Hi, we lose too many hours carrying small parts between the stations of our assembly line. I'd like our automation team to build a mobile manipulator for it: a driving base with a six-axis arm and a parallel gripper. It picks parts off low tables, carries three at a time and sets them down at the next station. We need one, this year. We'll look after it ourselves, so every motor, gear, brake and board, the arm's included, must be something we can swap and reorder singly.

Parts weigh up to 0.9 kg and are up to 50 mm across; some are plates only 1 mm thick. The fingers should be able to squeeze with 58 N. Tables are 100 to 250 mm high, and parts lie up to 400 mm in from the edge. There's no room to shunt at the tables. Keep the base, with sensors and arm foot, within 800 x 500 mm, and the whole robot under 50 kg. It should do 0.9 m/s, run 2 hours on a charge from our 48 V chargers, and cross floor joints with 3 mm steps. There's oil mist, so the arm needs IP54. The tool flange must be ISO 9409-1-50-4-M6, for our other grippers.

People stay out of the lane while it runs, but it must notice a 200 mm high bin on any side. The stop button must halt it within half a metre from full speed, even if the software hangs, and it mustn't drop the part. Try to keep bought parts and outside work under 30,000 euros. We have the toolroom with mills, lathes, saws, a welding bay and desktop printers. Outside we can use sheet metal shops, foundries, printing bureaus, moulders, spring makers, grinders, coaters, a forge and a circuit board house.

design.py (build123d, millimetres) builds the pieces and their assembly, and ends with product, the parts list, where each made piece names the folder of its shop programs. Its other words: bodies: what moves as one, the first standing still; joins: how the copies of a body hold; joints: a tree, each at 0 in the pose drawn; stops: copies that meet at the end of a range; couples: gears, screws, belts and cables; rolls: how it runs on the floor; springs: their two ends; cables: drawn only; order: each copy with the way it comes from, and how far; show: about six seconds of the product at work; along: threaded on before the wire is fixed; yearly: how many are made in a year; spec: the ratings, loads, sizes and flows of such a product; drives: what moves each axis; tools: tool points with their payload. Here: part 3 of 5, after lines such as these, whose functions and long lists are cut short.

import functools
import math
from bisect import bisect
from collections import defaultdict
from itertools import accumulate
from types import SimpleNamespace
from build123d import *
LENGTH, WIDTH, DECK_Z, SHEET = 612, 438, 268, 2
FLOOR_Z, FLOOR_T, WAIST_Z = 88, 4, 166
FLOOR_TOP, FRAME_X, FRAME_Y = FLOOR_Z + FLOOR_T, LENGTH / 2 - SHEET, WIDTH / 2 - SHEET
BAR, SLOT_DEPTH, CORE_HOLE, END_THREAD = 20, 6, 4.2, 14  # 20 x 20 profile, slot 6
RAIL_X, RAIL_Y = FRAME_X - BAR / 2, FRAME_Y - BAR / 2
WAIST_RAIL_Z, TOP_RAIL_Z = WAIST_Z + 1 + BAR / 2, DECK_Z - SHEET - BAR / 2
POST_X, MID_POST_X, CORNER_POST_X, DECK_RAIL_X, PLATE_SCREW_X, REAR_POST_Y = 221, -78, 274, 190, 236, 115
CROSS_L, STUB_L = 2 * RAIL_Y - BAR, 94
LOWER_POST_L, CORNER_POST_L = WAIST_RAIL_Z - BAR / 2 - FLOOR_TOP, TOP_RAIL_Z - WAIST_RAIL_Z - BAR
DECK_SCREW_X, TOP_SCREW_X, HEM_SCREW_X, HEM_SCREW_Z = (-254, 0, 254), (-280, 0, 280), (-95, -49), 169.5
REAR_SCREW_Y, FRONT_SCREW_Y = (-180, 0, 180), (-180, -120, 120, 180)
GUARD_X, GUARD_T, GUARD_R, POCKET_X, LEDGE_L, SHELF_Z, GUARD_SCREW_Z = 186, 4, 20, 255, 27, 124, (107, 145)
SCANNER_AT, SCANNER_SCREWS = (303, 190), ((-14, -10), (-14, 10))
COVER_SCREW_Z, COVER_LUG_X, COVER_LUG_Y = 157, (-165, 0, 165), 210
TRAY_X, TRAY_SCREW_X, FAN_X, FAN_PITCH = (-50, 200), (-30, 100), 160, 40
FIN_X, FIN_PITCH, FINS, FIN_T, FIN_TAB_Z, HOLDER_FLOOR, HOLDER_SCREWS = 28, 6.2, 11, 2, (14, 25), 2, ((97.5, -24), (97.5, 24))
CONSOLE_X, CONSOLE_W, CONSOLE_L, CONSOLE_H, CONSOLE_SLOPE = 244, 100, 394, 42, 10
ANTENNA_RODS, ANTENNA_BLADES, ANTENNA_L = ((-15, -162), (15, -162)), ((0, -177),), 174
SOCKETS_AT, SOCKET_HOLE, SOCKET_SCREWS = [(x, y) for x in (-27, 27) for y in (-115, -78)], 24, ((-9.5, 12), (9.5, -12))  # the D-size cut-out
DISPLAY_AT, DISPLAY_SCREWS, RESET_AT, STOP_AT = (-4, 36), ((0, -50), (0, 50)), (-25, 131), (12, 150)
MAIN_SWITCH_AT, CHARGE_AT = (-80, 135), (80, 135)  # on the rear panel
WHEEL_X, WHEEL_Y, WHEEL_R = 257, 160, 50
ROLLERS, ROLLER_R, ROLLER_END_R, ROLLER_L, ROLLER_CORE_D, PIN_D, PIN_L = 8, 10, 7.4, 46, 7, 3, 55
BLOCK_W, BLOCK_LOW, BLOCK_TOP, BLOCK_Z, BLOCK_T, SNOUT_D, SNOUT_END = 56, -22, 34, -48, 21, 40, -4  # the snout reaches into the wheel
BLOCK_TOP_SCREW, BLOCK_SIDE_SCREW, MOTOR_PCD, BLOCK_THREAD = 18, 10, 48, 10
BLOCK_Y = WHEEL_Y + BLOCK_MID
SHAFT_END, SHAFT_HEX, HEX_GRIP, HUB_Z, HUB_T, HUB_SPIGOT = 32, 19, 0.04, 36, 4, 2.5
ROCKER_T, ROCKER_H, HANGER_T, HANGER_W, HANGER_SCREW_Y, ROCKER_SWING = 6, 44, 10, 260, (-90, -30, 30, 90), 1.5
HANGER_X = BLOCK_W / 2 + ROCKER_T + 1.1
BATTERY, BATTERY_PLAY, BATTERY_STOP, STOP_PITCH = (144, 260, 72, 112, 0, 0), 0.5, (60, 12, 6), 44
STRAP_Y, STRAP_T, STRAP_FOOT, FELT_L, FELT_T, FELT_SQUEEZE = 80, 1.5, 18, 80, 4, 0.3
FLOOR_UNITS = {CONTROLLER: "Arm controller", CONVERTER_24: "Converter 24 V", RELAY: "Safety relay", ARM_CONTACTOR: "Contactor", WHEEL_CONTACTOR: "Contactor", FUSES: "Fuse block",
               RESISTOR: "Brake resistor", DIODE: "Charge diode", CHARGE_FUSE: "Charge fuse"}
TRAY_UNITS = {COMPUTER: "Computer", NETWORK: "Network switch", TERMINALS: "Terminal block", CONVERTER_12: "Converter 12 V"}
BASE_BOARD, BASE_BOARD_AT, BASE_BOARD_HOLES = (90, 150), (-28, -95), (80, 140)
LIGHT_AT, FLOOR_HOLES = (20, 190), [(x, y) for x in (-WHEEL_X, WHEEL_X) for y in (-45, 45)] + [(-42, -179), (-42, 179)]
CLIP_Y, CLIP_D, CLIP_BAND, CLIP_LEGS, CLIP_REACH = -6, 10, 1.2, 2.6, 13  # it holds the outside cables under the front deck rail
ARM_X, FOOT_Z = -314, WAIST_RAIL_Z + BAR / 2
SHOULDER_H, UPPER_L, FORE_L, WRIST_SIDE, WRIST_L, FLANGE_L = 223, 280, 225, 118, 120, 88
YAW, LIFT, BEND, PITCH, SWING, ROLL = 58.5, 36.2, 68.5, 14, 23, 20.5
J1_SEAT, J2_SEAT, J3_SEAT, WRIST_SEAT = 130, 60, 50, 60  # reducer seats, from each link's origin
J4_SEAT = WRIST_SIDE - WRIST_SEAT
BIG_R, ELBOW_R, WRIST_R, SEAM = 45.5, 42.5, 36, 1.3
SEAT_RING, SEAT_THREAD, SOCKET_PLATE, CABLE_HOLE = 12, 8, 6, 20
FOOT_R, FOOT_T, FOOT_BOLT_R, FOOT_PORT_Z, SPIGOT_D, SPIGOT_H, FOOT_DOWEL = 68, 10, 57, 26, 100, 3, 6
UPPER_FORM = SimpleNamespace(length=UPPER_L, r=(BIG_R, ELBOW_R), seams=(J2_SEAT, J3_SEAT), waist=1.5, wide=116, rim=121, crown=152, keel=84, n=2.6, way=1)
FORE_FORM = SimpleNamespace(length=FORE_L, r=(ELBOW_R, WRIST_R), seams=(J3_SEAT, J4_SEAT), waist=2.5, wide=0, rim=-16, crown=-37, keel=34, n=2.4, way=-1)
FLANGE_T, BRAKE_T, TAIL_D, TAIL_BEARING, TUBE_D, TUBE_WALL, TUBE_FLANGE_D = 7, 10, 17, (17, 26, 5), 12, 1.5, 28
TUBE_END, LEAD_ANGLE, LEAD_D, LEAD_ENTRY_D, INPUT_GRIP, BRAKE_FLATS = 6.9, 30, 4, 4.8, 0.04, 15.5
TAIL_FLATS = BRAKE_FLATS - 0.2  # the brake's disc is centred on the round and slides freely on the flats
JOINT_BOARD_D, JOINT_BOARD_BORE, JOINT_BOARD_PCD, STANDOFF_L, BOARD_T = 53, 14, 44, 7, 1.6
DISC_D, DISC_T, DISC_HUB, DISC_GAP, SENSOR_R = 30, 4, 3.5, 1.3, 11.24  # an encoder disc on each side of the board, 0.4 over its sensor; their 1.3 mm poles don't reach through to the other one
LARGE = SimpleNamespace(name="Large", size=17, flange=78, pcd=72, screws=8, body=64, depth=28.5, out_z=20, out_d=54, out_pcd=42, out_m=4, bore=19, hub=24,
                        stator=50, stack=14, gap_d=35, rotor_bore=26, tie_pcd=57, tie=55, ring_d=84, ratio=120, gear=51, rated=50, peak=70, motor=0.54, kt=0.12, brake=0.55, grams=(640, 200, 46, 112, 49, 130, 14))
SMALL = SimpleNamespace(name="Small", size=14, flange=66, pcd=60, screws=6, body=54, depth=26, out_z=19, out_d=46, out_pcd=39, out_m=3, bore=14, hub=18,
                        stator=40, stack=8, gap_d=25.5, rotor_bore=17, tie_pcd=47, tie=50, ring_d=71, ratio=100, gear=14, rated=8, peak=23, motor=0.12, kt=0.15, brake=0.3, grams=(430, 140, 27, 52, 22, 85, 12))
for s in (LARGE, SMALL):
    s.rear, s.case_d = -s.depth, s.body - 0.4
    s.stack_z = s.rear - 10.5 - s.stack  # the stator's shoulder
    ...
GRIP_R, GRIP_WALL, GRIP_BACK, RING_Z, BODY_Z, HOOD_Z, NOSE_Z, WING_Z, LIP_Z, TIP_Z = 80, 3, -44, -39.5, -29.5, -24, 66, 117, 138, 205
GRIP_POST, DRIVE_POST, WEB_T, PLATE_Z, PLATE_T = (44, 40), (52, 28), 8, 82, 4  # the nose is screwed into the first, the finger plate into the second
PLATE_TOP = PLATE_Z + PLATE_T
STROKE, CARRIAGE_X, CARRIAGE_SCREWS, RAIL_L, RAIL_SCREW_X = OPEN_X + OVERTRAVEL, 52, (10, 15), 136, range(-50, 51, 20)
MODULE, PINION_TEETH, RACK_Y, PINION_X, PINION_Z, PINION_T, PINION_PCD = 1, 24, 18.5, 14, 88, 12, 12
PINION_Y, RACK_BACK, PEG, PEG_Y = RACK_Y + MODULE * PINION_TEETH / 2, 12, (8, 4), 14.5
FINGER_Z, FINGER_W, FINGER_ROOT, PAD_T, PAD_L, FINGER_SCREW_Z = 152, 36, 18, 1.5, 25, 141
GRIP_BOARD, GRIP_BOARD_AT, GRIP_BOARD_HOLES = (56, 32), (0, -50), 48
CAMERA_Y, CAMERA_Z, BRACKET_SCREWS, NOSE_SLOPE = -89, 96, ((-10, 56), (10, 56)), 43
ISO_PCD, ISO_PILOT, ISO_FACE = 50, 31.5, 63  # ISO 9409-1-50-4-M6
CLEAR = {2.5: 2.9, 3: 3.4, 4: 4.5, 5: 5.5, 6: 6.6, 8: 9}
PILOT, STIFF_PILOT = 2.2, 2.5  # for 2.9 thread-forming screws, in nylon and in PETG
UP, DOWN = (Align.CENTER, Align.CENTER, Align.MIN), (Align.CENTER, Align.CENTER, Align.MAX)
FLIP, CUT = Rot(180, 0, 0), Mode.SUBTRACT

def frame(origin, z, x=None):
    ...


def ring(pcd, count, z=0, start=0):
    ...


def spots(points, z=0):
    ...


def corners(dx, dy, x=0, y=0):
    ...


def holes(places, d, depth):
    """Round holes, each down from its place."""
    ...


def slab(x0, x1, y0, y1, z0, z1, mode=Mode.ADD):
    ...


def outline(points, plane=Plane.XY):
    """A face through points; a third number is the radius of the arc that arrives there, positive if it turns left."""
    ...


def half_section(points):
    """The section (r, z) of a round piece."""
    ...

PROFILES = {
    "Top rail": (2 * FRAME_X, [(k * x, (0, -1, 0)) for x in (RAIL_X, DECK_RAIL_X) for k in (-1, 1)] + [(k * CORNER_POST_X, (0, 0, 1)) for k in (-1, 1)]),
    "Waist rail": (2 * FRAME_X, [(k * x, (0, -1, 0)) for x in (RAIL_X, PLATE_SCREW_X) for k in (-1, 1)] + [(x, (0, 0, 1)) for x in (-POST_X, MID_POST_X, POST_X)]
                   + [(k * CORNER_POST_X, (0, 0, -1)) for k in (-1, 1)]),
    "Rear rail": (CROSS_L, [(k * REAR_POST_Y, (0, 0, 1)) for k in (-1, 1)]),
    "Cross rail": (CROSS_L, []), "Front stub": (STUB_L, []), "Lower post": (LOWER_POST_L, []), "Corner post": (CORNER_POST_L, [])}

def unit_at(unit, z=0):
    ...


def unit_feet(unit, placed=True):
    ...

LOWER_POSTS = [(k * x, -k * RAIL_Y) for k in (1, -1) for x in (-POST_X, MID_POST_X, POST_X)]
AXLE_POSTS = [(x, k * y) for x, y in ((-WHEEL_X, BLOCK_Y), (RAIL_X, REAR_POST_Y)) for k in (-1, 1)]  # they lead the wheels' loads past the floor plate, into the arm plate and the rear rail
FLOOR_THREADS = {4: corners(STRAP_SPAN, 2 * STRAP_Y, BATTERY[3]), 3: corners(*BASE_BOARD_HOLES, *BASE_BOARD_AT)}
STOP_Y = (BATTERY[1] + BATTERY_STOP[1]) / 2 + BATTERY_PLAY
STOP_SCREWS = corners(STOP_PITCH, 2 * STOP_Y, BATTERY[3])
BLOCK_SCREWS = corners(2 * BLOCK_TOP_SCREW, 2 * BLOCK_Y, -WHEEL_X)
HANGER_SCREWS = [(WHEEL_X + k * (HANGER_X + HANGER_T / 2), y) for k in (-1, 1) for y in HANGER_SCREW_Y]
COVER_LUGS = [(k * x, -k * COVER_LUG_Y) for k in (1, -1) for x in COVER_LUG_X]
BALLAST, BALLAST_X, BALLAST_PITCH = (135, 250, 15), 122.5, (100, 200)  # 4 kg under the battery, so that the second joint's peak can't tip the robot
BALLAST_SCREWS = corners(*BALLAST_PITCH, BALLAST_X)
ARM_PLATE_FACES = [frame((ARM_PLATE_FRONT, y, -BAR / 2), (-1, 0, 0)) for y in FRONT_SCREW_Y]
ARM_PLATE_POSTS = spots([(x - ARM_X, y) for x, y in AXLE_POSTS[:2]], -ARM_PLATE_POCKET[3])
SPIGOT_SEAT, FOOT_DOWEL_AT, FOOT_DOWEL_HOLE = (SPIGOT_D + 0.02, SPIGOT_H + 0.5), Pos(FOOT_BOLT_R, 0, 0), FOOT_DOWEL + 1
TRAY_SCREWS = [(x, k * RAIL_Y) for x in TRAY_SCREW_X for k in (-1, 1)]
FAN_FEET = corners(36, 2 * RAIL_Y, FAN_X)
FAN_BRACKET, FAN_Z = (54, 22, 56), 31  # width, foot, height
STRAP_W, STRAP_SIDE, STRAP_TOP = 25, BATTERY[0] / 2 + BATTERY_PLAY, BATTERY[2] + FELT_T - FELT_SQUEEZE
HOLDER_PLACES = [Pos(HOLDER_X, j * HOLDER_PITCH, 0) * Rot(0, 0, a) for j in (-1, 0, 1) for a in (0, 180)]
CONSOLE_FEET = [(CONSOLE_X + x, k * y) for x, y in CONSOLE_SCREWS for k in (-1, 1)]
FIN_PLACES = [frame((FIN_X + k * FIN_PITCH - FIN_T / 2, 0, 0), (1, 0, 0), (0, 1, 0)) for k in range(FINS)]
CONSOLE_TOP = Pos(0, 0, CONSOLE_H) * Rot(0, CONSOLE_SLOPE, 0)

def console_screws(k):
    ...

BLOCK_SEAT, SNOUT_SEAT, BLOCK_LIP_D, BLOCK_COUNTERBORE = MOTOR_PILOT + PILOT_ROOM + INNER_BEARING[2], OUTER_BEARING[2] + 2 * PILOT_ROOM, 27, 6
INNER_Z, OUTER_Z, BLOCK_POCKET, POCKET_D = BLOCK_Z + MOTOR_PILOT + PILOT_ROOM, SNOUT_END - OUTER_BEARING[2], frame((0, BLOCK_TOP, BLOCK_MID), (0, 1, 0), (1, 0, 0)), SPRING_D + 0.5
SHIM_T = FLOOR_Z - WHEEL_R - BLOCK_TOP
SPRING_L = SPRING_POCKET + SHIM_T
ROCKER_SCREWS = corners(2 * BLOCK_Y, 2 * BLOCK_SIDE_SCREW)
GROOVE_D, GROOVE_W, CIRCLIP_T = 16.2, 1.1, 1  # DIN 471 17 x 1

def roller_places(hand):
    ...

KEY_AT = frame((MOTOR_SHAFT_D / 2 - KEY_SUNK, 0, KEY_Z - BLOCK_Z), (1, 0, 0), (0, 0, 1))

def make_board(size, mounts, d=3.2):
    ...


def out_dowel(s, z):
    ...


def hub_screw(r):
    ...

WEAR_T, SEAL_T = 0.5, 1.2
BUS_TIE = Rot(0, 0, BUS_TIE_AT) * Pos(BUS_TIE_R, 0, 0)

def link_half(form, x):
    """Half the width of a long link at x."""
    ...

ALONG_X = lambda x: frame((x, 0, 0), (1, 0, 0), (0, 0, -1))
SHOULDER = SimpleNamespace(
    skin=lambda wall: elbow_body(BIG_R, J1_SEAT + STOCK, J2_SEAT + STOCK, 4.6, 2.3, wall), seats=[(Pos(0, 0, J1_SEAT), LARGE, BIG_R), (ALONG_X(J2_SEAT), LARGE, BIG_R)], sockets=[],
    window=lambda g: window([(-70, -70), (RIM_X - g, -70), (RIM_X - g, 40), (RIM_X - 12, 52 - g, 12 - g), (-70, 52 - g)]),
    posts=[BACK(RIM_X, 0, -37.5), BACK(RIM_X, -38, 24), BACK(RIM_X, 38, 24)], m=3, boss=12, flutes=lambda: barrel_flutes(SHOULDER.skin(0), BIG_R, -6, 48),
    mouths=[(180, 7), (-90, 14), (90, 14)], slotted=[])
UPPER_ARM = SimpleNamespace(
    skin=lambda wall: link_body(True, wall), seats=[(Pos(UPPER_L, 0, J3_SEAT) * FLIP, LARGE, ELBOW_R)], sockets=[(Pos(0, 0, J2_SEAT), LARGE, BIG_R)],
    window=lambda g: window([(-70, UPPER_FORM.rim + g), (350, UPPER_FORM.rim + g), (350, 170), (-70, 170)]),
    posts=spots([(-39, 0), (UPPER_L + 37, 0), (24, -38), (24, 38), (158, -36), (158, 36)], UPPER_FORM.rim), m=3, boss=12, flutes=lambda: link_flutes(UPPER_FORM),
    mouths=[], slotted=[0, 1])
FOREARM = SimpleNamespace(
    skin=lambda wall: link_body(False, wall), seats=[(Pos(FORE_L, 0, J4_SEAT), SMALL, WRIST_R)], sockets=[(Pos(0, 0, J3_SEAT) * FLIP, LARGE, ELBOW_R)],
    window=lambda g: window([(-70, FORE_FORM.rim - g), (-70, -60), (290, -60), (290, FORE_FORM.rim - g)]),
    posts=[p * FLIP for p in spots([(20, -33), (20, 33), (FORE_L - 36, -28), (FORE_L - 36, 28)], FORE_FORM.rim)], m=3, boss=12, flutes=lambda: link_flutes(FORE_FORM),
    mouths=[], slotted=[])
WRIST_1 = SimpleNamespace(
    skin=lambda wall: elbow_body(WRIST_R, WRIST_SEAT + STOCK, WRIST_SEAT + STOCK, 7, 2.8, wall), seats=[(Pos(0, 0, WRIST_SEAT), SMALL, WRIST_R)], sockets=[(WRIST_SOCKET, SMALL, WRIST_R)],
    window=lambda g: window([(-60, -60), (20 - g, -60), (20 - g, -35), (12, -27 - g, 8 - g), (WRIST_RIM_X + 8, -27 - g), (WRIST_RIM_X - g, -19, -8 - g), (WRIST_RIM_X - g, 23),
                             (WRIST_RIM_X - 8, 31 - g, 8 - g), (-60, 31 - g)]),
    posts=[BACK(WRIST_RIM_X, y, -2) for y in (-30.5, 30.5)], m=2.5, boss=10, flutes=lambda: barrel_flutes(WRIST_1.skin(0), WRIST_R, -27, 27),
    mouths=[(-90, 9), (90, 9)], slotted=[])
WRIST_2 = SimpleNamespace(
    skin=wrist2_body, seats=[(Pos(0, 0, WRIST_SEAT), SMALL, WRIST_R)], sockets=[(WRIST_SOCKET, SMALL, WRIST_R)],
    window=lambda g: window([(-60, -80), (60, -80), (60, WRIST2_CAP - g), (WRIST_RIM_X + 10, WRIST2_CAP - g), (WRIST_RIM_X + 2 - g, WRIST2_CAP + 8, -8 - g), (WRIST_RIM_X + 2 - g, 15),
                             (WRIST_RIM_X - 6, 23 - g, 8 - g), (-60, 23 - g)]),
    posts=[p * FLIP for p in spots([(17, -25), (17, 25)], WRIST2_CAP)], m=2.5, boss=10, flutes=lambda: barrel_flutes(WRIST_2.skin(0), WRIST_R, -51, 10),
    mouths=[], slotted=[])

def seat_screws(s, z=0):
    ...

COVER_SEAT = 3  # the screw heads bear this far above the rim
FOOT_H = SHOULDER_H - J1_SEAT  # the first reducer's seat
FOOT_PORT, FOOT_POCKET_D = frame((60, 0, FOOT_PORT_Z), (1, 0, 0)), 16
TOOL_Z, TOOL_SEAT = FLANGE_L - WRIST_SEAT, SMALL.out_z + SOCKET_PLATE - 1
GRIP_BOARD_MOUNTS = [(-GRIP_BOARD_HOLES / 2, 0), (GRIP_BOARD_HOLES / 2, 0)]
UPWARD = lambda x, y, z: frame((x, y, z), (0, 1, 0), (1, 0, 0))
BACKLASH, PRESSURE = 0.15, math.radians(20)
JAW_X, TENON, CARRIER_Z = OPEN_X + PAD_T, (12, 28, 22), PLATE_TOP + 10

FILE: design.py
def make_carrier():
    """The one at +x, open, with its rack and stop peg."""
    pitch, lean = math.pi * MODULE, math.tan(PRESSURE)
    thick, root, tip = (pitch / 2 - BACKLASH) / 2, RACK_Y - 1.25 * MODULE, RACK_Y + MODULE
    teeth = [p for x in (PINION_X + pitch * (k + 0.5) for k in range(15, -5, -1))
             for p in ((x + thick + 1.25 * lean, root), (x + thick - lean, tip), (x - thick + lean, tip), (x - thick - 1.25 * lean, root))]
    end = CARRIAGE_X + 13
    with BuildPart() as carrier:
        extrude(outline([(0, RACK_BACK), (end, RACK_BACK), (end, root), *teeth, (0, root)], Plane.XY.offset(PLATE_TOP + 1)), amount=13)
        slab(JAW_X, end, 0.5 - RACK_BACK, RACK_BACK + 1.5, CARRIER_Z, CARRIER_Z + 5)
        slab(JAW_X, JAW_X + 24, -20, 20, CARRIER_Z + 5, FINGER_Z)
        chamfer(carrier.edges().filter_by(Axis.Y).group_by(Axis.Z)[-1].sort_by(Axis.X)[-1], 5)
        with BuildSketch(Plane.XY.offset(PLATE_TOP + 1)):
            with Locations((CARRIAGE_X, PEG_Y)):
                SlotOverall(*PEG)
        extrude(amount=-PLATE_T)
        slab(JAW_X + 2.9, JAW_X + 3.1 + TENON[0], -TENON[1] / 2 - 0.1, TENON[1] / 2 + 0.1, FINGER_Z - TENON[2] - 0.5, FINGER_Z, CUT)
        holes(spots(corners(*CARRIAGE_SCREWS, CARRIAGE_X), FINGER_Z), 6, FINGER_Z - CARRIER_Z - 3.5)
        holes(spots(corners(*CARRIAGE_SCREWS, CARRIAGE_X), CARRIER_Z + 4), CLEAR[3], 4)
        holes([UPWARD(JAW_X + 9, 20, FINGER_SCREW_Z)], 6.4, 2.5)
        holes([UPWARD(JAW_X + 9, 20, FINGER_SCREW_Z)], CLEAR[3], 7)
    return carrier.part


def make_finger():
    """Two nylon skins tied by ribs; under the full 58 N it gives 0.3 at the pad."""
    length, skin, screw_z = TIP_Z - FINGER_Z, 1.8, FINGER_SCREW_Z - FINGER_Z
    back = lambda z: FINGER_ROOT - (FINGER_ROOT - 3) * z / length - skin
    with BuildPart() as finger:
        extrude(outline([(0, 0), (FINGER_ROOT, 0), (3, length), (0, length)], Plane.XZ), amount=FINGER_W / 2, both=True)
        extrude(outline([(3, -TENON[2]), (3 + TENON[0], -TENON[2]), (3 + TENON[0], 1), (3, 1)], Plane.XZ), amount=TENON[1] / 2, both=True)
        for z in (3, 13, 23, 33):
            extrude(outline([(skin, z), (back(z), z), (back(z + 8.4), z + 8.4), (skin, z + 8.4)], Plane.XZ), amount=FINGER_W / 2, both=True, mode=CUT)
        holes([UPWARD(9, TENON[1] / 2, screw_z)], PILOT, 12)
    return finger.part


def make_finger_pad():
    with BuildPart() as pad:
        Box(PAD_L, FINGER_W, PAD_T, align=UP)
    return pad.part


CAMERA_SCREWS = [(x, CAMERA_Y - 4) for x in (-10, 10)]


def make_camera_bracket():
    top, low = -GRIP_R, CAMERA_Y - 21
    with BuildPart() as bracket:
        slab(-21, 21, top - 4, top, 50, CAMERA_Z)
        slab(-21, 21, low, top, CAMERA_Z - 4, CAMERA_Z)
        for x in (-19.5, 19.5):
            extrude(outline([(top - 3, 68), (top - 3, CAMERA_Z - 3), (low, CAMERA_Z - 3), (low, CAMERA_Z - 14), (top - 14, 72)], Plane.YZ.offset(x)), amount=1.5, both=True)
        holes([frame((22, top - 16, CAMERA_Z - 12), (1, 0, 0))], 10, 44)
        holes([UPWARD(x, top, z) for x, z in BRACKET_SCREWS], CLEAR[3], 4)
        holes(spots(CAMERA_SCREWS, CAMERA_Z), CLEAR[3], 4)
    return bracket.part


def make_camera():
    with BuildPart() as camera:
        with BuildSketch():
            with Locations((0, CAMERA_Y)):
                RectangleRounded(42, 42, 8)
        extrude(amount=23)
        holes(spots([(-9, CAMERA_Y), (9, CAMERA_Y)], 23), 9, 1)
        holes([p * FLIP for p in spots(CAMERA_SCREWS)], 3, 5)
    return camera.part


def make_gripper_board():
    return make_board(GRIP_BOARD, GRIP_BOARD_MOUNTS)


# ================================================================ cable ties
def link_section(form, x, y_share):
    """Points round a long link at x, and the place of a cable that lies on it."""
    half = link_half(form, x)

    def point(degrees, out=0):
        c, s = math.cos(math.radians(degrees)), math.sin(math.radians(degrees))
        k = (abs(c) ** form.n + abs(s) ** form.n) ** (-1 / form.n)
        high = abs((form.crown if s * form.way > 0 else form.keel) - form.wide)
        return Vector((half + out) * c * k, form.wide + (high + out) * s * k)
    return [point(a) for a in range(0, 360, 2)], [point(a, 3.6) for a in y_share]


def make_tie(skin, cords=(), head=0):
    """A band drawn tight round a section and the cords on it, with its head at that angle."""
    def band(out):
        ways = [Vector(math.cos(math.radians(a)), math.sin(math.radians(a))) for a in range(head, head + 361, 2)]
        hull = [max([p + u * out for p in skin] + [p + u * (out + 3.2) for p in cords], key=u.dot) for u in ways]
        run = [0, *accumulate((b - a).length for a, b in zip(hull, hull[1:]))]
        marks = [(bisect(run, s := run[-1] * k / 72) - 1, s) for k in range(72)]
        return [hull[i] + (hull[i + 1] - hull[i]) * ((s - run[i]) / (run[i + 1] - run[i])) for i, s in marks]
    inside, outside = band(0.15), band(1.35)
    with BuildPart() as tie:
        extrude(Face(Wire([Edge.make_spline(outside, periodic=True)]), [Wire([Edge.make_spline(inside, periodic=True)])]), amount=2, dir=(0, 0, 1), both=True)
        with Locations(Pos(inside[0]) * Rot(0, 0, head) * Pos(3.2, 0, 0)):
            Box(5, 6.5, 6.5)
    return tie.part


UPPER_CORDS, FORE_CORDS = (150, 163), (197, 212)  # where the outside cables lie, in degrees round the links
LINK_TIES = {"Shoulder end tie": (UPPER_FORM, 68, UPPER_CORDS, 125), "Elbow end tie": (UPPER_FORM, 226, UPPER_CORDS, 135),
             "Lower forearm tie": (FORE_FORM, 62, FORE_CORDS, 165), "Upper forearm tie": (FORE_FORM, 173, FORE_CORDS, 350)}


def make_link_tie(name):
    form, x, cords, head = LINK_TIES[name]
    return make_tie(*link_section(form, x, cords), head)


def make_barrel_tie(r):
    with BuildPart() as tie:
        revolve(half_section([(r + 0.08, -1.6), (r + 1.2, -1.6), (r + 1.2, 1.6), (r + 0.08, 1.6)]), Axis.Z)
        slab(r + 0.6, r + 5.5, -3, 3, -3, 3)
    return tie.part


FOOT_AT = Pos(ARM_X, 0, FOOT_Z)
SHOULDER_AT = FOOT_AT * Pos(0, 0, SHOULDER_H) * Rot(0, 0, YAW - 90) * FLIP  # x along J2, z down J1
UPPER_AT = SHOULDER_AT * frame((0, 0, 0), (1, 0, 0), (0, -1, 0)) * Rot(0, 0, LIFT)  # x along the link, z along J2
FORE_AT = UPPER_AT * Pos(UPPER_L, 0, 0) * Rot(0, 0, BEND)
WRIST1_AT = FORE_AT * Pos(FORE_L, 0, WRIST_SIDE) * Rot(0, 0, PITCH) * ALONG_X(0)  # x back to the last joint, z along its own
WRIST2_AT = WRIST1_AT * Pos(0, 0, WRIST_L) * Rot(0, 0, 90 - SWING) * ALONG_X(0)
TOOL_AT = WRIST2_AT * Pos(0, 0, FLANGE_L) * Rot(0, 0, 90 - ROLL)
DECK_AT = Pos(0, 0, DECK_Z)
CONSOLE_AT = DECK_AT * Pos(CONSOLE_X, 0, 0)
PANEL_AT = CONSOLE_AT * CONSOLE_TOP * Pos(0, 0, SHEET)
REAR_AT = frame((FRAME_X, 0, 0), (1, 0, 0), (0, 1, 0))
TRAY_TOP = FOOT_Z + SHEET

# ================================================================ putting it together
PLACES, BODIES, JOINS, JOINTS, COUPLES, DRIVES, STOPS, SPRINGS, TYRES = defaultdict(list), defaultdict(list, chassis=[]), [], [], [], [], [], [], []
SCREW_NAMES = {"ISO4762": "Cap screw M", "ISO7380": "Button screw M", "TAPPING": "Plastic screw ", "ISO10642": "Countersunk screw M"}
CAP, BUTTON, PLASTIC, SUNK = SCREW_NAMES
SCREWS, CORES = {}, []  # every screw in metal that turns or shakes (wheel drives, rocker, arm, gripper) is set with medium thread locker

def point(place, *at):
    return [round(v, 4) for v in (place * Pos(*at)).position]


def heading(place, way=(0, 0, 1)):
    return [round(v, 6) + 0.0 for v in (place * Pos(*way)).position - place.position]


class Bench:
    """A run of assembly steps: the robot itself, or a group that is built aside."""

    def __init__(self, name=""):
        self.name, self.steps = name, []

    def copy(self, piece, body, place):
        PLACES[piece].append(place)
        BODIES[body].append(f"{piece}-{len(PLACES[piece])}")
        return BODIES[body][-1]

    def step(self, names, way, travel):
        self.steps.append({"put": names, "from": way, "travel": travel} if self.steps else {"put": names})
        return names

    def put(self, piece, body, places, way=(0, 0, 1), travel=60, to=None, by="glue"):
        """Copies of a piece, each from its own direction way; to and by name what each is joined to, and how."""
        names, batches = [], defaultdict(list)
        for place in [places] if isinstance(places, Location) else places:
            names.append(self.copy(piece, body, place))
            batches[tuple(heading(place, way))].append(names[-1])
        for direction, batch in batches.items():
            self.step(batch, list(direction), travel)
        if to:
            JOINS.extend([name, to, by] for name in names)
        return names[0] if isinstance(places, Location) else names

    def unit(self, parts, place, way=(0, 0, 1), travel=60):
        return self.step([self.copy(piece, body, place) for piece, body in parts], heading(place, way), travel)

    def screws(self, standard, m, length, body, places, travel=None):
        piece = f"{SCREW_NAMES[standard]}{m}x{length}"
        SCREWS[piece] = (standard, m, length)
        return self.put(piece, body, list(places), travel=travel or length + 40)

    def mount(self, group, way, travel):
        self.steps.append({"group": group.name, "steps": group.steps})
        self.steps.append({"put": ["@" + group.name], "from": list(way), "travel": travel} if len(self.steps) > 1 else {"put": ["@" + group.name]})


def hinge(name, on, moves, place, way=(0, 0, 1), **more):
    JOINTS.append({"name": name, "type": "hinge", "on": on, "moves": moves, "at": point(place, 0, 0, 0), "axis": heading(place, way), **more})


def profile(bench, piece, place, nuts, way, travel=60):
    """A rail or post with its slot nuts (x, face), slid in from the end. Gives the places of the nuts."""
    seats = [place * frame(Vector(x, 0, 0) + Vector(face) * BAR / 2, face, (1, 0, 0)) for x, face in nuts]
    if not nuts:
        bench.put(piece, "chassis", place, way, travel)
        return seats
    group = Bench(f"{piece.lower()} {len(PLACES[piece]) + 1} with nuts")
    group.put(piece, "chassis", place)
    group.put("Slot nut", "chassis", seats, (1, 0, 0), PROFILES[piece][0] + 20)
    bench.mount(group, heading(place, way), travel)
    return seats


def raised(places, height):
    return [p * Pos(0, 0, height) for p in places]


def frame_screws(bench, piece, place, wanted):
    seats = [place * frame(Vector(x, 0, 0) + Vector(face) * (BAR / 2 - SLOT_DEPTH), face) for x, face in PROFILES[piece][1]]
    bench.screws(CAP, 5, 25, "chassis", [p for p in seats if wanted(p.position, heading(p))])


def wheel_drive(name, x, side, carrier):
    """Block, bearings, shaft, gear motor and mecanum wheel; side is -1 on the left. The four rollers on the floor form a diamond, for a turning lever of 417."""
    at, body, hand = frame((x, side * WHEEL_Y, WHEEL_R), (0, side, 0), (-side, 0, 0)), f"{name} wheel", -1 if x * side > 0 else 1
    drive, wheel, spindle, gear, inboard = Bench(f"{name} drive"), Bench(body), Bench(f"{name} shaft"), Bench(f"{name} motor"), (0, 0, -1)
    drive.put("Bearing block", carrier, at)
    inner = drive.unit([("Wheel bearing outer ring", carrier), ("Wheel bearing inner ring", body)], at * Pos(0, 0, INNER_Z), inboard)
    shaft = spindle.put("Wheel shaft", body, at)
    outer = spindle.unit([("Snout bearing outer ring", carrier), ("Snout bearing inner ring", body)], at * Pos(0, 0, OUTER_Z), inboard)
    drive.mount(spindle, heading(at), 60)
    JOINS.extend([bearing[1], shaft, "press"] for bearing in (inner, outer))
    drive.put("Shaft circlip", body, at * Pos(0, 0, INNER_Z - (GROOVE_W + CIRCLIP_T) / 2), inboard, 20, shaft, "snap")
    gear.step(motor := [gear.copy("Wheel gear motor", carrier, at * Pos(0, 0, BLOCK_Z)), gear.copy("Wheel gear motor shaft", body, at * Pos(0, 0, BLOCK_Z))], None, 0)
    gear.put("Parallel key", body, at * Pos(0, 0, BLOCK_Z) * KEY_AT, travel=20)
    drive.mount(gear, heading(at, inboard), 60)
    drive.screws(CAP, 3, 20, carrier, [at * p for p in ring(MOTOR_PCD, 4, BLOCK_Z + BLOCK_T - BLOCK_COUNTERBORE, 45)], 100)
    hub = wheel.put("Right-hand wheel body" if hand > 0 else "Left-hand wheel body", body, at, to=shaft, by="press")
    treads = []
    for k, place in enumerate(at * p for p in roller_places(hand)):
        roller = Bench(f"{name} roller {k + 1}")
        core = roller.put("Roller core", roller.name, place)
        treads.append(roller.put("Roller tread", roller.name, place, to=core, by="overmould"))
        wheel.mount(roller, heading(place, (1, 0, 0)), 40)
        wheel.put("Roller pin", body, place * Pos(0, 0, -PIN_L / 2), (0, 0, -1), 70, hub, "press")
        hinge(roller.name, body, roller.name, place)
    drive.mount(wheel, heading(at), 80)
    drive.put("Hub cap", body, at * Pos(0, 0, HUB_Z))
    drive.put("Washer M6", body, at * Pos(0, 0, HUB_Z + HUB_T - 2))
    drive.screws(BUTTON, 6, 20, body, [at * Pos(0, 0, HUB_Z + HUB_T - 0.4)])
    hinge(body, carrier, body, at, (0, 0, side))
    DRIVES.append({"joint": body, "by": motor, "rated": 3, "peak": 6, "speed": 1140, "brake": False})
    TYRES.append([body, *treads])
    return drive


def joint_core(joint, s, at, out, fixed, turned, sense):
    """Reducer, cable tube, motor, brake, encoders and driver. at: the seat on the body fixed; out: the same as the body turned lies."""
    core, case, tube, rotor, size = Bench(f"{joint} core"), Bench(f"{joint} motor case"), Bench(f"{joint} cable tube"), f"{joint} rotor", s.name
    core.step(reducer := [core.copy(f"{size} reducer housing", fixed, at), core.copy(f"{size} reducer output", turned, out), core.copy(f"{size} reducer input", rotor, at)], None, 0)
    back = (0, 0, -1)
    shaft = core.put(f"{size} rotor shaft", rotor, at, back, 60, reducer[2], "press")
    magnets = core.put(f"{size} motor rotor", rotor, at * Pos(0, 0, s.stack_z - 2), back, 70, shaft)
    shell = case.put(f"{size} motor case", fixed, at)
    stator = case.put(f"{size} motor stator", fixed, at * Pos(0, 0, s.stack_z), to=shell)
    bearing = case.unit([("Rotor bearing outer ring", fixed), ("Rotor bearing inner ring", rotor)], at * Pos(0, 0, s.case_z), back)
    core.mount(case, heading(at, back), 70)
    brake = core.unit([(f"{size} brake", fixed), (f"{size} brake disc", rotor)], at, back)
    JOINS.append([bearing[1], shaft, "press"])
    core.screws(CAP, 3, s.tie, fixed, [at * p * FLIP for p in ring(s.tie_pcd, 3, s.brake_z)])
    fast, slow = at * Pos(0, 0, s.board_z + DISC_GAP) * Rot(0, 0, 180), at * s.board_at * Pos(0, 0, BOARD_T + DISC_GAP) * Rot(0, 0, 90)
    core.put("Motor encoder ring", rotor, fast, back)
    core.put("Set screw", rotor, fast * hub_screw(TAIL_FLATS / 2 + 4), travel=30)
    core.put("Standoff", fixed, [at * p * FLIP for p in ring(JOINT_BOARD_PCD, 3, s.brake_z, 60)])
    board = core.put("Joint board", fixed, at * s.board_at)
    core.put("Tube bearing", fixed, at * s.board_at, to=board, by="snap")
    core.screws(BUTTON, 3, 6, fixed, [at * p * FLIP for p in ring(JOINT_BOARD_PCD, 3, s.board_z - BOARD_T, 60)])
    flange = tube.put("Tube flange", turned, out * Pos(0, 0, s.out_z), to=reducer[1])
    pipe = tube.put(f"{size} cable tube", turned, out * Pos(0, 0, s.out_z - 1 - s.tube_l), back, to=flange)
    tube.put("Edge bush", turned, [out * Pos(0, 0, s.out_z - 1), out * Pos(0, 0, s.board_z - TUBE_END) * FLIP], travel=20, to=pipe)
    core.mount(tube, heading(at), s.tube_l + 20)
    core.put("Output encoder ring", turned, slow)  # with both rings off, board, brake, case and bearing come off too
    core.put("Set screw", turned, slow * hub_screw(TUBE_D / 2 + 4), travel=30)
    core.put("Output dowel", turned, out * out_dowel(s, s.out_z - 5)[0], to=reducer[1], by="press")
    hinge(rotor, fixed, rotor, at, (0, 0, sense))
    COUPLES.append({"follows": rotor, "drive": joint, "ratio": -s.ratio * sense, "between": [reducer[2], reducer[1]], "unit": True})
    DRIVES.append({"joint": joint, "by": [stator, magnets], "rated": s.rated, "peak": s.peak, "speed": 135, "brake": True})
    return core


def fit_core(bench, joint, link, k, at, out, fixed, turned, sense=1, clock=0):
    seat, s, _ = link.seats[k]
    CORES.append((fixed, at * seat * Rot(0, 0, clock), s))
    bench.mount(joint_core(joint, s, CORES[-1][1], out, fixed, turned, sense), heading(at * seat), 130)
    bench.screws(CAP, 3, 14, fixed, [at * seat * p for p in seat_screws(s, FLANGE_T)])
    bench.put(f"{s.name} seal ring", fixed, at * seat * Pos(0, 0, SEAM - WEAR_T - SEAL_T))
    bench.put(f"{s.name} wear ring", fixed, at * seat * Pos(0, 0, SEAM - WEAR_T))
    if joint != "J6":
        bench.steps.append({"put": [tie := bench.copy("Bus tie", fixed, CORES[-1][1] * s.board_at * BUS_TIE)], "in_place": "tied"})
        JOINS.append([tie, f"Joint board-{len(CORES)}", "tie"])


def fit_link(bench, piece, link, at, body):
    socket, s, _ = link.sockets[0]
    casting = bench.put(piece, body, at, heading(socket), 60)
    bench.screws(CAP, s.out_m, 12, body, [at * socket * p for p in ring(s.out_pcd, s.screws, s.out_z + SOCKET_PLATE)], 110)
    return casting


def fit_cover(bench, piece, link, at, body):
    bench.steps.append({"put": [gasket := bench.copy(piece.replace("cover", "gasket"), body, at)], "in_place": "poured"})
    JOINS.append([gasket, piece.replace(" cover", "-1"), "glue"])
    cover = bench.put(piece, body, at, heading(link.posts[0]), 70)
    bench.screws(CAP, link.m, 10, body, [at * p for p in raised(link.posts, COVER_SEAT)])
    return cover


def fit_unit(bench, piece, unit, top, thickness):
    bench.put(piece, "chassis", unit_at(unit, top), travel=120)
    bench.screws(CAP, 4, thickness + 6, "chassis", [p * FLIP for p in spots(unit_feet(unit), top - thickness)])


def build_base(robot):
    floor = robot.put("Floor plate", "chassis", Pos(0, 0, FLOOR_Z))
    robot.put("Cable bush", "chassis", spots(FLOOR_HOLES, FLOOR_TOP), to=floor, by="snap")
    middle = FLOOR_TOP + LOWER_POST_L / 2
    for x, y in LOWER_POSTS:
        heights = GUARD_SCREW_Z if abs(x) == POST_X else [COVER_SCREW_Z]
        profile(robot, "Lower post", frame((x, y, middle), (0, y, 0), (0, 0, 1)), [(z - middle, (0, 0, 1)) for z in heights], (1, 0, 0))
    robot.put("Lower post", "chassis", [frame((x, y, middle), (0, y, 0), (0, 0, 1)) for x, y in AXLE_POSTS], (1, 0, 0))
    robot.screws(CAP, 5, 16, "chassis", [p * FLIP for p in spots(LOWER_POSTS + AXLE_POSTS, FLOOR_Z)])
    for unit, piece in FLOOR_UNITS.items():
        fit_unit(robot, piece, unit, FLOOR_TOP, FLOOR_T)
    robot.put("Light strip", "chassis", [Pos(LIGHT_AT[0], k * LIGHT_AT[1] + 3 * k, FLOOR_Z) * FLIP for k in (-1, 1)], to=floor)
    for side, name in ((-1, "front left"), (1, "front right")):
        robot.put("Block shim", "chassis", Pos(-WHEEL_X, side * BLOCK_Y, FLOOR_Z - SHIM_T), (0, 0, -1))
        robot.mount(wheel_drive(name, -WHEEL_X, side, "chassis"), (0, 0, -1), 60)
    robot.screws(CAP, 5, 16, "chassis", spots(BLOCK_SCREWS, FLOOR_TOP), 100)
    rocker, sides = Bench("rocker"), [frame((WHEEL_X, 0, WHEEL_R), (k, 0, 0), (0, k, 0)) for k in (-1, 1)]
    rocker.put("Rocker bar", "rocker", sides[0] * Pos(0, 0, BLOCK_W / 2))
    for side, name in ((-1, "rear left"), (1, "rear right")):
        rocker.mount(wheel_drive(name, WHEEL_X, side, "rocker"), (0, side, 0), 140)
        STOPS.append({"joint": "rocker", "at": side * ROCKER_SWING, "between": [f"Bearing block-{len(PLACES['Bearing block'])}", floor]})
    rocker.put("Rocker bar", "rocker", sides[1] * Pos(0, 0, BLOCK_W / 2))
    for side in sides:
        rocker.screws(SUNK, 4, 14, "rocker", [side * p for p in spots(ROCKER_SCREWS, BLOCK_W / 2 + ROCKER_T)])
        pivot = Bench(f"rocker hanger {len(PLACES['Rocker hanger']) + 1}")
        hanger = pivot.put("Rocker hanger", "chassis", side * Pos(0, 0, HANGER_X))
        pivot.put("Rocker bush", "chassis", side * Pos(0, 0, HANGER_X) * FLIP, to=hanger, by="press")
        rocker.mount(pivot, heading(side), 40)
        rocker.put("Shoulder screw", "rocker", side * Pos(0, 0, BLOCK_W / 2 + ROCKER_T))
        nut = rocker.copy("Lock nut M6", "rocker", side * Pos(0, 0, BLOCK_W / 2) * FLIP * Rot(0, 0, 30))
        rocker.steps.append({"put": [nut], "path": [heading(side, (0, 0, -7)), [0, 0, -50]]})
    for side in (-1, 1):
        seat = Pos(WHEEL_X, side * BLOCK_Y, FLOOR_Z - SPRING_L)
        SPRINGS.append({"copy": rocker.put("Rocker spring", "rocker", seat), "from": ["rocker", point(seat, 0, 0, 0)], "to": ["chassis", point(seat, 0, 0, SPRING_L)]})
    robot.mount(rocker, (0, 0, -1), 60)
    robot.screws(CAP, 5, 12, "chassis", spots(HANGER_SCREWS, FLOOR_TOP), 100)
    robot.put("Ballast plate", "chassis", Pos(BALLAST_X, 0, FLOOR_Z - BALLAST[2]), (0, 0, -1))
    robot.screws(SUNK, 4, 14, "chassis", spots(BALLAST_SCREWS, FLOOR_TOP), 100)
    hinge("rocker", "chassis", "rocker", sides[1], range=[-ROCKER_SWING, ROCKER_SWING], holds_by="load")  # a sprung pendulum axle: it tilts where the floor is uneven
    for k, side in enumerate((-1, 1), 1):
        lined, at = Bench(f"lined strap {k}"), Pos(BATTERY[3], side * STRAP_Y, FLOOR_TOP)
        strap = lined.put("Battery strap", "chassis", at)
        lined.put("Strap felt", "chassis", at * Pos(0, 0, STRAP_TOP), (0, 0, -1), 90, strap)
        robot.mount(lined, (0, 0, 1), 100)
    robot.screws(BUTTON, 4, 6, "chassis", spots(FLOOR_THREADS[4], FLOOR_TOP + STRAP_T), 100)
    robot.put("Standoff", "chassis", spots(FLOOR_THREADS[3], FLOOR_TOP), travel=100)
    robot.put("Base board", "chassis", Pos(*BASE_BOARD_AT, FLOOR_TOP + STANDOFF_L), travel=100)
    robot.screws(BUTTON, 3, 6, "chassis", spots(FLOOR_THREADS[3], FLOOR_TOP + STANDOFF_L + BOARD_T), 100)
    for turn in (Rot(0, 0, 0), Rot(0, 0, 180)):
        for hand, piece, sensor in ((1, "Plain corner guard", "Distance sensor"), (-1, "Mirrored corner guard", "Laser scanner")):
            guard, at = Bench(f"{piece.lower()} {len(PLACES[piece]) + 1}"), turn * Pos(hand * SCANNER_AT[0], -SCANNER_AT[1], SHELF_Z) * Rot(0, 0, 90 - 90 * hand)
            guard.put(piece, "chassis", turn)
            guard.put(sensor, "chassis", at)
            guard.screws(BUTTON, 3, 8, "chassis", [at * p * FLIP for p in spots(SCANNER_SCREWS, -GUARD_T)])
            robot.mount(guard, heading(turn, (0, -1, 0)), 90)
            robot.screws(BUTTON, 4, 8, "chassis", [turn * frame((hand * POST_X, -FRAME_Y - GUARD_T, z), (0, -1, 0)) for z in GUARD_SCREW_Z])


def fit_battery(robot):
    """It goes in last, from the left, and the ribbed covers close over it and the fuses."""
    for side in (1, -1):
        robot.put("Battery stop", "chassis", Pos(BATTERY[3], side * STOP_Y, FLOOR_TOP), (0, -1, 0), 400)
        robot.screws(CAP, 4, 10, "chassis", [p * FLIP for p in spots(STOP_SCREWS, FLOOR_Z) if p.position.Y * side > 0])
        if side > 0:
            robot.put("Battery", "chassis", unit_at(BATTERY, FLOOR_TOP), (0, -1, 0), 400)
    for turn in (Rot(0, 0, 0), Rot(0, 0, 180)):
        robot.put("Ribbed cover", "chassis", turn, (0, -1, 0))
        robot.screws(BUTTON, 4, 8, "chassis", [turn * frame((MID_POST_X, -FRAME_Y - GUARD_T, COVER_SCREW_Z), (0, -1, 0))])
    robot.screws(PLASTIC, 2.9, 13, "chassis", [p * FLIP for p in spots(COVER_LUGS, FLOOR_Z)])


def build_frame(robot):
    out, up, turns = (0, -1, 0), (0, 0, 1), (Rot(0, 0, 0), Rot(0, 0, 180))
    across = lambda x, z, y=0: Pos(x, y, z) * Rot(0, 0, 90)
    level = lambda p, way: abs(way[2]) < 0.5
    waist, top = Bench("waist frame"), Bench("top frame")
    waist_at, top_at = ([t * Pos(0, -RAIL_Y, z) for t in turns] for z in (WAIST_RAIL_Z, TOP_RAIL_Z))
    side_nuts, rear_nuts, front_nuts, tray_nuts, deck_nuts = [], [], [], [], []
    for k, place in zip((1, -1), waist_at):
        nuts = profile(waist, "Waist rail", place, [(x, out) for x in DECK_SCREW_X] + [(k * x, up) for x in (*TRAY_SCREW_X, *(x for x, y in FAN_FEET if y > 0))], out)
        side_nuts += nuts[:3]
        tray_nuts += nuts[3:]
        if k > 0:
            plate = waist.put("Arm plate", "chassis", FOOT_AT, (0, 1, 0))
            waist.put("Foot dowel", "chassis", FOOT_AT * FOOT_DOWEL_AT * Pos(0, 0, FOOT_DOWEL - 16), to=plate, by="press")
            rear_nuts += profile(waist, "Rear rail", across(RAIL_X, WAIST_RAIL_Z), [(y, out) for y in REAR_SCREW_Y], (1, 0, 0))
        frame_screws(waist, "Waist rail", place, lambda p, way: level(p, way) and abs(p.X - PLATE_SCREW_X) > 1)
    waist.put("Corner post", "chassis", [Pos(x, y, (WAIST_RAIL_Z + TOP_RAIL_Z) / 2) * Rot(0, 90, 0) for x, y in corners(2 * CORNER_POST_X, 2 * RAIL_Y)], (-1, 0, 0))
    for place in waist_at:
        frame_screws(waist, "Waist rail", place, lambda p, way: way[2] < -0.5)
    robot.mount(waist, up, 60)
    for place in waist_at:
        frame_screws(robot, "Waist rail", place, lambda p, way: way[2] > 0.5)
    frame_screws(robot, "Rear rail", across(RAIL_X, WAIST_RAIL_Z), lambda p, way: True)
    robot.screws(CAP, 5, 16, "chassis", [FOOT_AT * p for p in ARM_PLATE_POSTS])
    tray = Bench("computer tray")
    tray.put("Tray", "chassis", Pos(0, 0, FOOT_Z))
    for unit, piece in TRAY_UNITS.items():
        fit_unit(tray, piece, unit, TRAY_TOP, SHEET)
    robot.mount(tray, up, 100)
    robot.screws(BUTTON, 4, 6, "chassis", spots(TRAY_SCREWS, TRAY_TOP), 70)
    for k, turn in zip((-1, 1), turns):
        at = Pos(FAN_X, k * RAIL_Y, TRAY_TOP) * turn
        robot.put("Fan bracket", "chassis", at)
        robot.screws(BUTTON, 4, 8, "chassis", spots([p for p in FAN_FEET if p[1] * k > 0], TRAY_TOP + SHEET), 70)
        face = at * frame((0, FAN_BRACKET[1] - 8, FAN_Z), (0, 1, 0), (1, 0, 0))
        robot.put("Fan", "chassis", face * Pos(0, 0, -SHEET - 10), (0, 0, -1))
        robot.screws(BUTTON, 3, 8, "chassis", [face * p for p in spots(corners(FAN_PITCH, FAN_PITCH))], 20)
    for k, place in zip((1, -1), top_at):
        nuts = profile(top, "Top rail", place, [(x, out) for x in TOP_SCREW_X] + [(x, up) for x in DECK_SCREW_X], out)
        side_nuts += nuts[:3]
        deck_nuts += nuts[3:]
        if k > 0:
            rear_nuts += profile(top, "Cross rail", across(RAIL_X, TOP_RAIL_Z), [(y, out) for y in REAR_SCREW_Y], (1, 0, 0))
            top.put("Cross rail", "chassis", across(DECK_RAIL_X, TOP_RAIL_Z), (1, 0, 0))
            clip, = profile(top, "Cross rail", across(-DECK_RAIL_X, TOP_RAIL_Z), [(CLIP_Y + CLIP_REACH, (0, 0, -1))], (1, 0, 0))
            top.put("Cable clip", "chassis", clip * Pos(-CLIP_REACH, 0, 0))
            top.put("Washer M4", "chassis", raised([clip], CLIP_LEGS))
            top.screws(BUTTON, 4, 8, "chassis", raised([clip], CLIP_LEGS + 0.8))
        middle = -k * (CROSS_L - STUB_L) / 2
        front_nuts += profile(top, "Front stub", across(-RAIL_X, TOP_RAIL_Z, middle), [(y - middle, (0, 1, 0)) for y in FRONT_SCREW_Y if y * k < 0], (0, 0, 1))
        frame_screws(top, "Top rail", place, level)
    robot.mount(top, up, 60)
    for place in top_at:
        frame_screws(robot, "Top rail", place, lambda p, way: way[2] > 0.5)
    robot.put("Front panel", "chassis", frame((-FRAME_X, 0, 0), (-1, 0, 0), (0, -1, 0)), travel=100)
    robot.screws(BUTTON, 4, 6, "chassis", raised(front_nuts + [FOOT_AT * p for p in ARM_PLATE_FACES], SHEET))
    rear = Bench("rear panel")
    rear.put("Rear panel", "chassis", REAR_AT)
    for piece, at, nut in (("Main switch", MAIN_SWITCH_AT, "Panel nut M22"), ("Charge socket", CHARGE_AT, "Panel nut M16")):
        rear.put(piece, "chassis", REAR_AT * Pos(*at, SHEET))
        rear.put(nut, "chassis", REAR_AT * Pos(*at) * FLIP)
    robot.mount(rear, (1, 0, 0), 80)
    robot.screws(BUTTON, 4, 6, "chassis", raised(rear_nuts, SHEET))
    for y, way in ((-FRAME_Y, 1), (FRAME_Y + SHEET, -1)):
        robot.put("Side panel", "chassis", frame((0, y, 0), (0, -1, 0), (1, 0, 0)), (0, 0, way))
    robot.screws(BUTTON, 4, 6, "chassis", raised(side_nuts, SHEET))
    robot.screws(BUTTON, 2.5, 6, "chassis", [frame((x, k * WIDTH / 2, HEM_SCREW_Z), (0, k, 0)) for x in HEM_SCREW_X for k in (-1, 1)])
    robot.mount(build_deck(), up, 80)
    robot.screws(BUTTON, 4, 6, "chassis", raised(deck_nuts, SHEET))


def build_deck():
    deck, below = Bench("deck"), lambda places: [p * Pos(0, 0, -SHEET) * FLIP for p in places]
    deck.put("Deck", "chassis", DECK_AT * Pos(0, 0, -SHEET))
    halves = [deck.put("Holder half", "chassis", DECK_AT * p) for p in HOLDER_PLACES]
    deck.screws(PLASTIC, 2.9, 9.5, "chassis", below([DECK_AT * h * p for h in HOLDER_PLACES for p in spots(HOLDER_SCREWS)]))
    for place, half in zip(HOLDER_PLACES[::2], halves[::2]):
        pan = deck.put("Holder pan", "chassis", DECK_AT * place * Pos(0, 0, HOLDER_FLOOR), to=half)
        deck.put("Pan liner", "chassis", DECK_AT * place * Pos(0, 0, HOLDER_FLOOR), to=pan)
    for place, half in zip(HOLDER_PLACES, halves):
        deck.put("Holder fin", "chassis", [DECK_AT * place * p for p in FIN_PLACES], (0, 1, 0), 40, half, "snap")
    deck.put("Left console half", "chassis", CONSOLE_AT)
    deck.put("Right console half", "chassis", CONSOLE_AT)
    deck.screws(PLASTIC, 2.9, 9.5, "chassis", below(spots(CONSOLE_FEET, DECK_Z)))
    on = lambda points, z=0: [PANEL_AT * p for p in spots(points, z)]
    for k, piece in enumerate(("Antenna plate", "Socket plate", "Display plate", "Stop plate")):
        plate = Bench(piece.lower())
        plate.put(piece, "chassis", CONSOLE_AT * CONSOLE_TOP)
        if k == 0:
            plate.put("Antenna socket", "chassis", below(on(ANTENNA_RODS + ANTENNA_BLADES)))
            plate.put("Antenna nut", "chassis", on(ANTENNA_RODS + ANTENNA_BLADES), travel=12)
            plate.put("Rod antenna", "chassis", on(ANTENNA_RODS, 2), travel=12)
            plate.put("Blade antenna", "chassis", on(ANTENNA_BLADES, 2), travel=12)
        if k == 1:
            plate.put("Panel socket", "chassis", on(SOCKETS_AT))
            mounts = [a * b for a in on(SOCKETS_AT) for b in spots(SOCKET_SCREWS)]
            plate.screws(BUTTON, 3, 8, "chassis", raised(mounts, 2))
            plate.put("Nut M3", "chassis", [p * Rot(0, 0, 30) for p in below(mounts)], travel=30)
        if k == 2:
            plate.put("Display", "chassis", on([DISPLAY_AT], -SHEET), (0, 0, -1))
            plate.screws(BUTTON, 3, 6, "chassis", [a * b for a in on([DISPLAY_AT]) for b in spots(DISPLAY_SCREWS)])
        if k == 3:
            for part, at, nut in (("Stop button", STOP_AT, "Panel nut M22"), ("Reset button", RESET_AT, "Panel nut M12")):
                plate.put(part, "chassis", on([at]))
                plate.put(nut, "chassis", below(on([at])))
        deck.mount(plate, heading(PANEL_AT), 80)
        deck.screws(PLASTIC, 2.9, 9.5, "chassis", on(console_screws(k)))
    return deck

def build_arm(robot):
    base, foot_seat = Bench("foot and shoulder"), FOOT_AT * Pos(0, 0, FOOT_H) * FLIP
    socket = lambda link, at: at * link.sockets[0][0]
    shoulder = base.put("Shoulder", "shoulder", SHOULDER_AT)
    fit_core(base, "J1", SHOULDER, 0, SHOULDER_AT, foot_seat, "shoulder", "chassis", -1)
    foot = base.put("Foot", "chassis", FOOT_AT, (0, 0, -1))
    base.put("Port sleeve", "chassis", FOOT_AT * FOOT_PORT, travel=30, to=foot, by="press")
    base.screws(CAP, 4, 12, "chassis", [foot_seat * p for p in ring(LARGE.out_pcd, LARGE.screws, LARGE.out_z + SOCKET_PLATE)], 90)
    robot.mount(base, (0, 0, 1), 120)
    for place in ring(2 * FOOT_BOLT_R, 4, FOOT_T, 45):
        bolt = robot.screws(CAP, 8, 22, "chassis", [FOOT_AT * place])
        robot.steps[-1] = {"put": bolt, "path": [[0, 0, 110], [0, math.copysign(260, place.position.Y), 0]]}
    fit_core(robot, "J2", SHOULDER, 1, SHOULDER_AT, socket(UPPER_ARM, UPPER_AT), "shoulder", "upper arm")
    fit_cover(robot, "Shoulder cover", SHOULDER, SHOULDER_AT, "shoulder")
    upper = fit_link(robot, "Upper arm", UPPER_ARM, UPPER_AT, "upper arm")
    fit_core(robot, "J3", UPPER_ARM, 0, UPPER_AT, socket(FOREARM, FORE_AT), "upper arm", "forearm")
    fit_cover(robot, "Upper arm cover", UPPER_ARM, UPPER_AT, "upper arm")
    fore = fit_link(robot, "Forearm", FOREARM, FORE_AT, "forearm")
    fit_core(robot, "J4", FOREARM, 0, FORE_AT, socket(WRIST_1, WRIST1_AT), "forearm", "first wrist")
    fit_cover(robot, "Forearm cover", FOREARM, FORE_AT, "forearm")
    fit_link(robot, "First wrist", WRIST_1, WRIST1_AT, "first wrist")
    fit_core(robot, "J5", WRIST_1, 0, WRIST1_AT, socket(WRIST_2, WRIST2_AT), "first wrist", "second wrist", clock=180)
    fit_cover(robot, "First wrist cover", WRIST_1, WRIST1_AT, "first wrist")
    fit_link(robot, "Second wrist", WRIST_2, WRIST2_AT, "second wrist")
    fit_core(robot, "J6", WRIST_2, 0, WRIST2_AT, TOOL_AT * Pos(0, 0, -TOOL_Z), "second wrist", "gripper", clock=180)
    fit_cover(robot, "Second wrist cover", WRIST_2, WRIST2_AT, "second wrist")
    flange = robot.put("Tool flange", "gripper", TOOL_AT * Pos(0, 0, -TOOL_Z))
    robot.screws(CAP, 3, 12, "gripper", [TOOL_AT * p for p in ring(SMALL.out_pcd, SMALL.screws, TOOL_SEAT - TOOL_Z)])
    robot.put("Tool dowel", "gripper", TOOL_AT * ring(ISO_PCD, 1, -6, 270)[0], to=flange, by="press")
    span = lambda limit, pose: {"range": [-limit - pose, limit - pose]}  # the arm's own; in use its software keeps it off the deck and within the outside cables' slack
    hinge("J1", "chassis", "shoulder", foot_seat, (0, 0, -1), **span(360, YAW))
    hinge("J2", "shoulder", "upper arm", UPPER_AT * Pos(0, 0, J2_SEAT), **span(180, LIFT - 90))
    hinge("J3", "upper arm", "forearm", FORE_AT * Pos(0, 0, J3_SEAT), (0, 0, -1), **span(156, -BEND))
    hinge("J4", "forearm", "first wrist", FORE_AT * Pos(FORE_L, 0, J4_SEAT), **span(360, PITCH))
    hinge("J5", "first wrist", "second wrist", WRIST1_AT * Pos(0, 0, WRIST_SEAT), **span(360, -SWING))
    hinge("J6", "second wrist", "gripper", WRIST2_AT * Pos(0, 0, WRIST_SEAT), **span(360, -ROLL))
    ties = [(name, "upper arm", upper, UPPER_AT * frame((x, 0, 0), (1, 0, 0), (0, 1, 0))) if form is UPPER_FORM else (name, "forearm", fore, FORE_AT * frame((x, 0, 0), (1, 0, 0), (0, 1, 0)))
            for name, (form, x, _, _) in LINK_TIES.items()]
    ties += [("Column tie", "shoulder", shoulder, SHOULDER_AT * Pos(0, 0, 112) * Rot(0, 0, 25)), ("Elbow tie", "upper arm", upper, UPPER_AT * Pos(UPPER_L, 0, J3_SEAT + 4) * Rot(0, 0, 115)),
             ("Wrist tie", "forearm", fore, FORE_AT * Pos(FORE_L, 0, J4_SEAT - 4) * Rot(0, 0, 40))]
    for piece, body, link, place in ties:
        robot.steps.append({"put": [name := robot.copy(piece, body, place)], "in_place": "tied"})
        JOINS.append([name, link, "tie"])
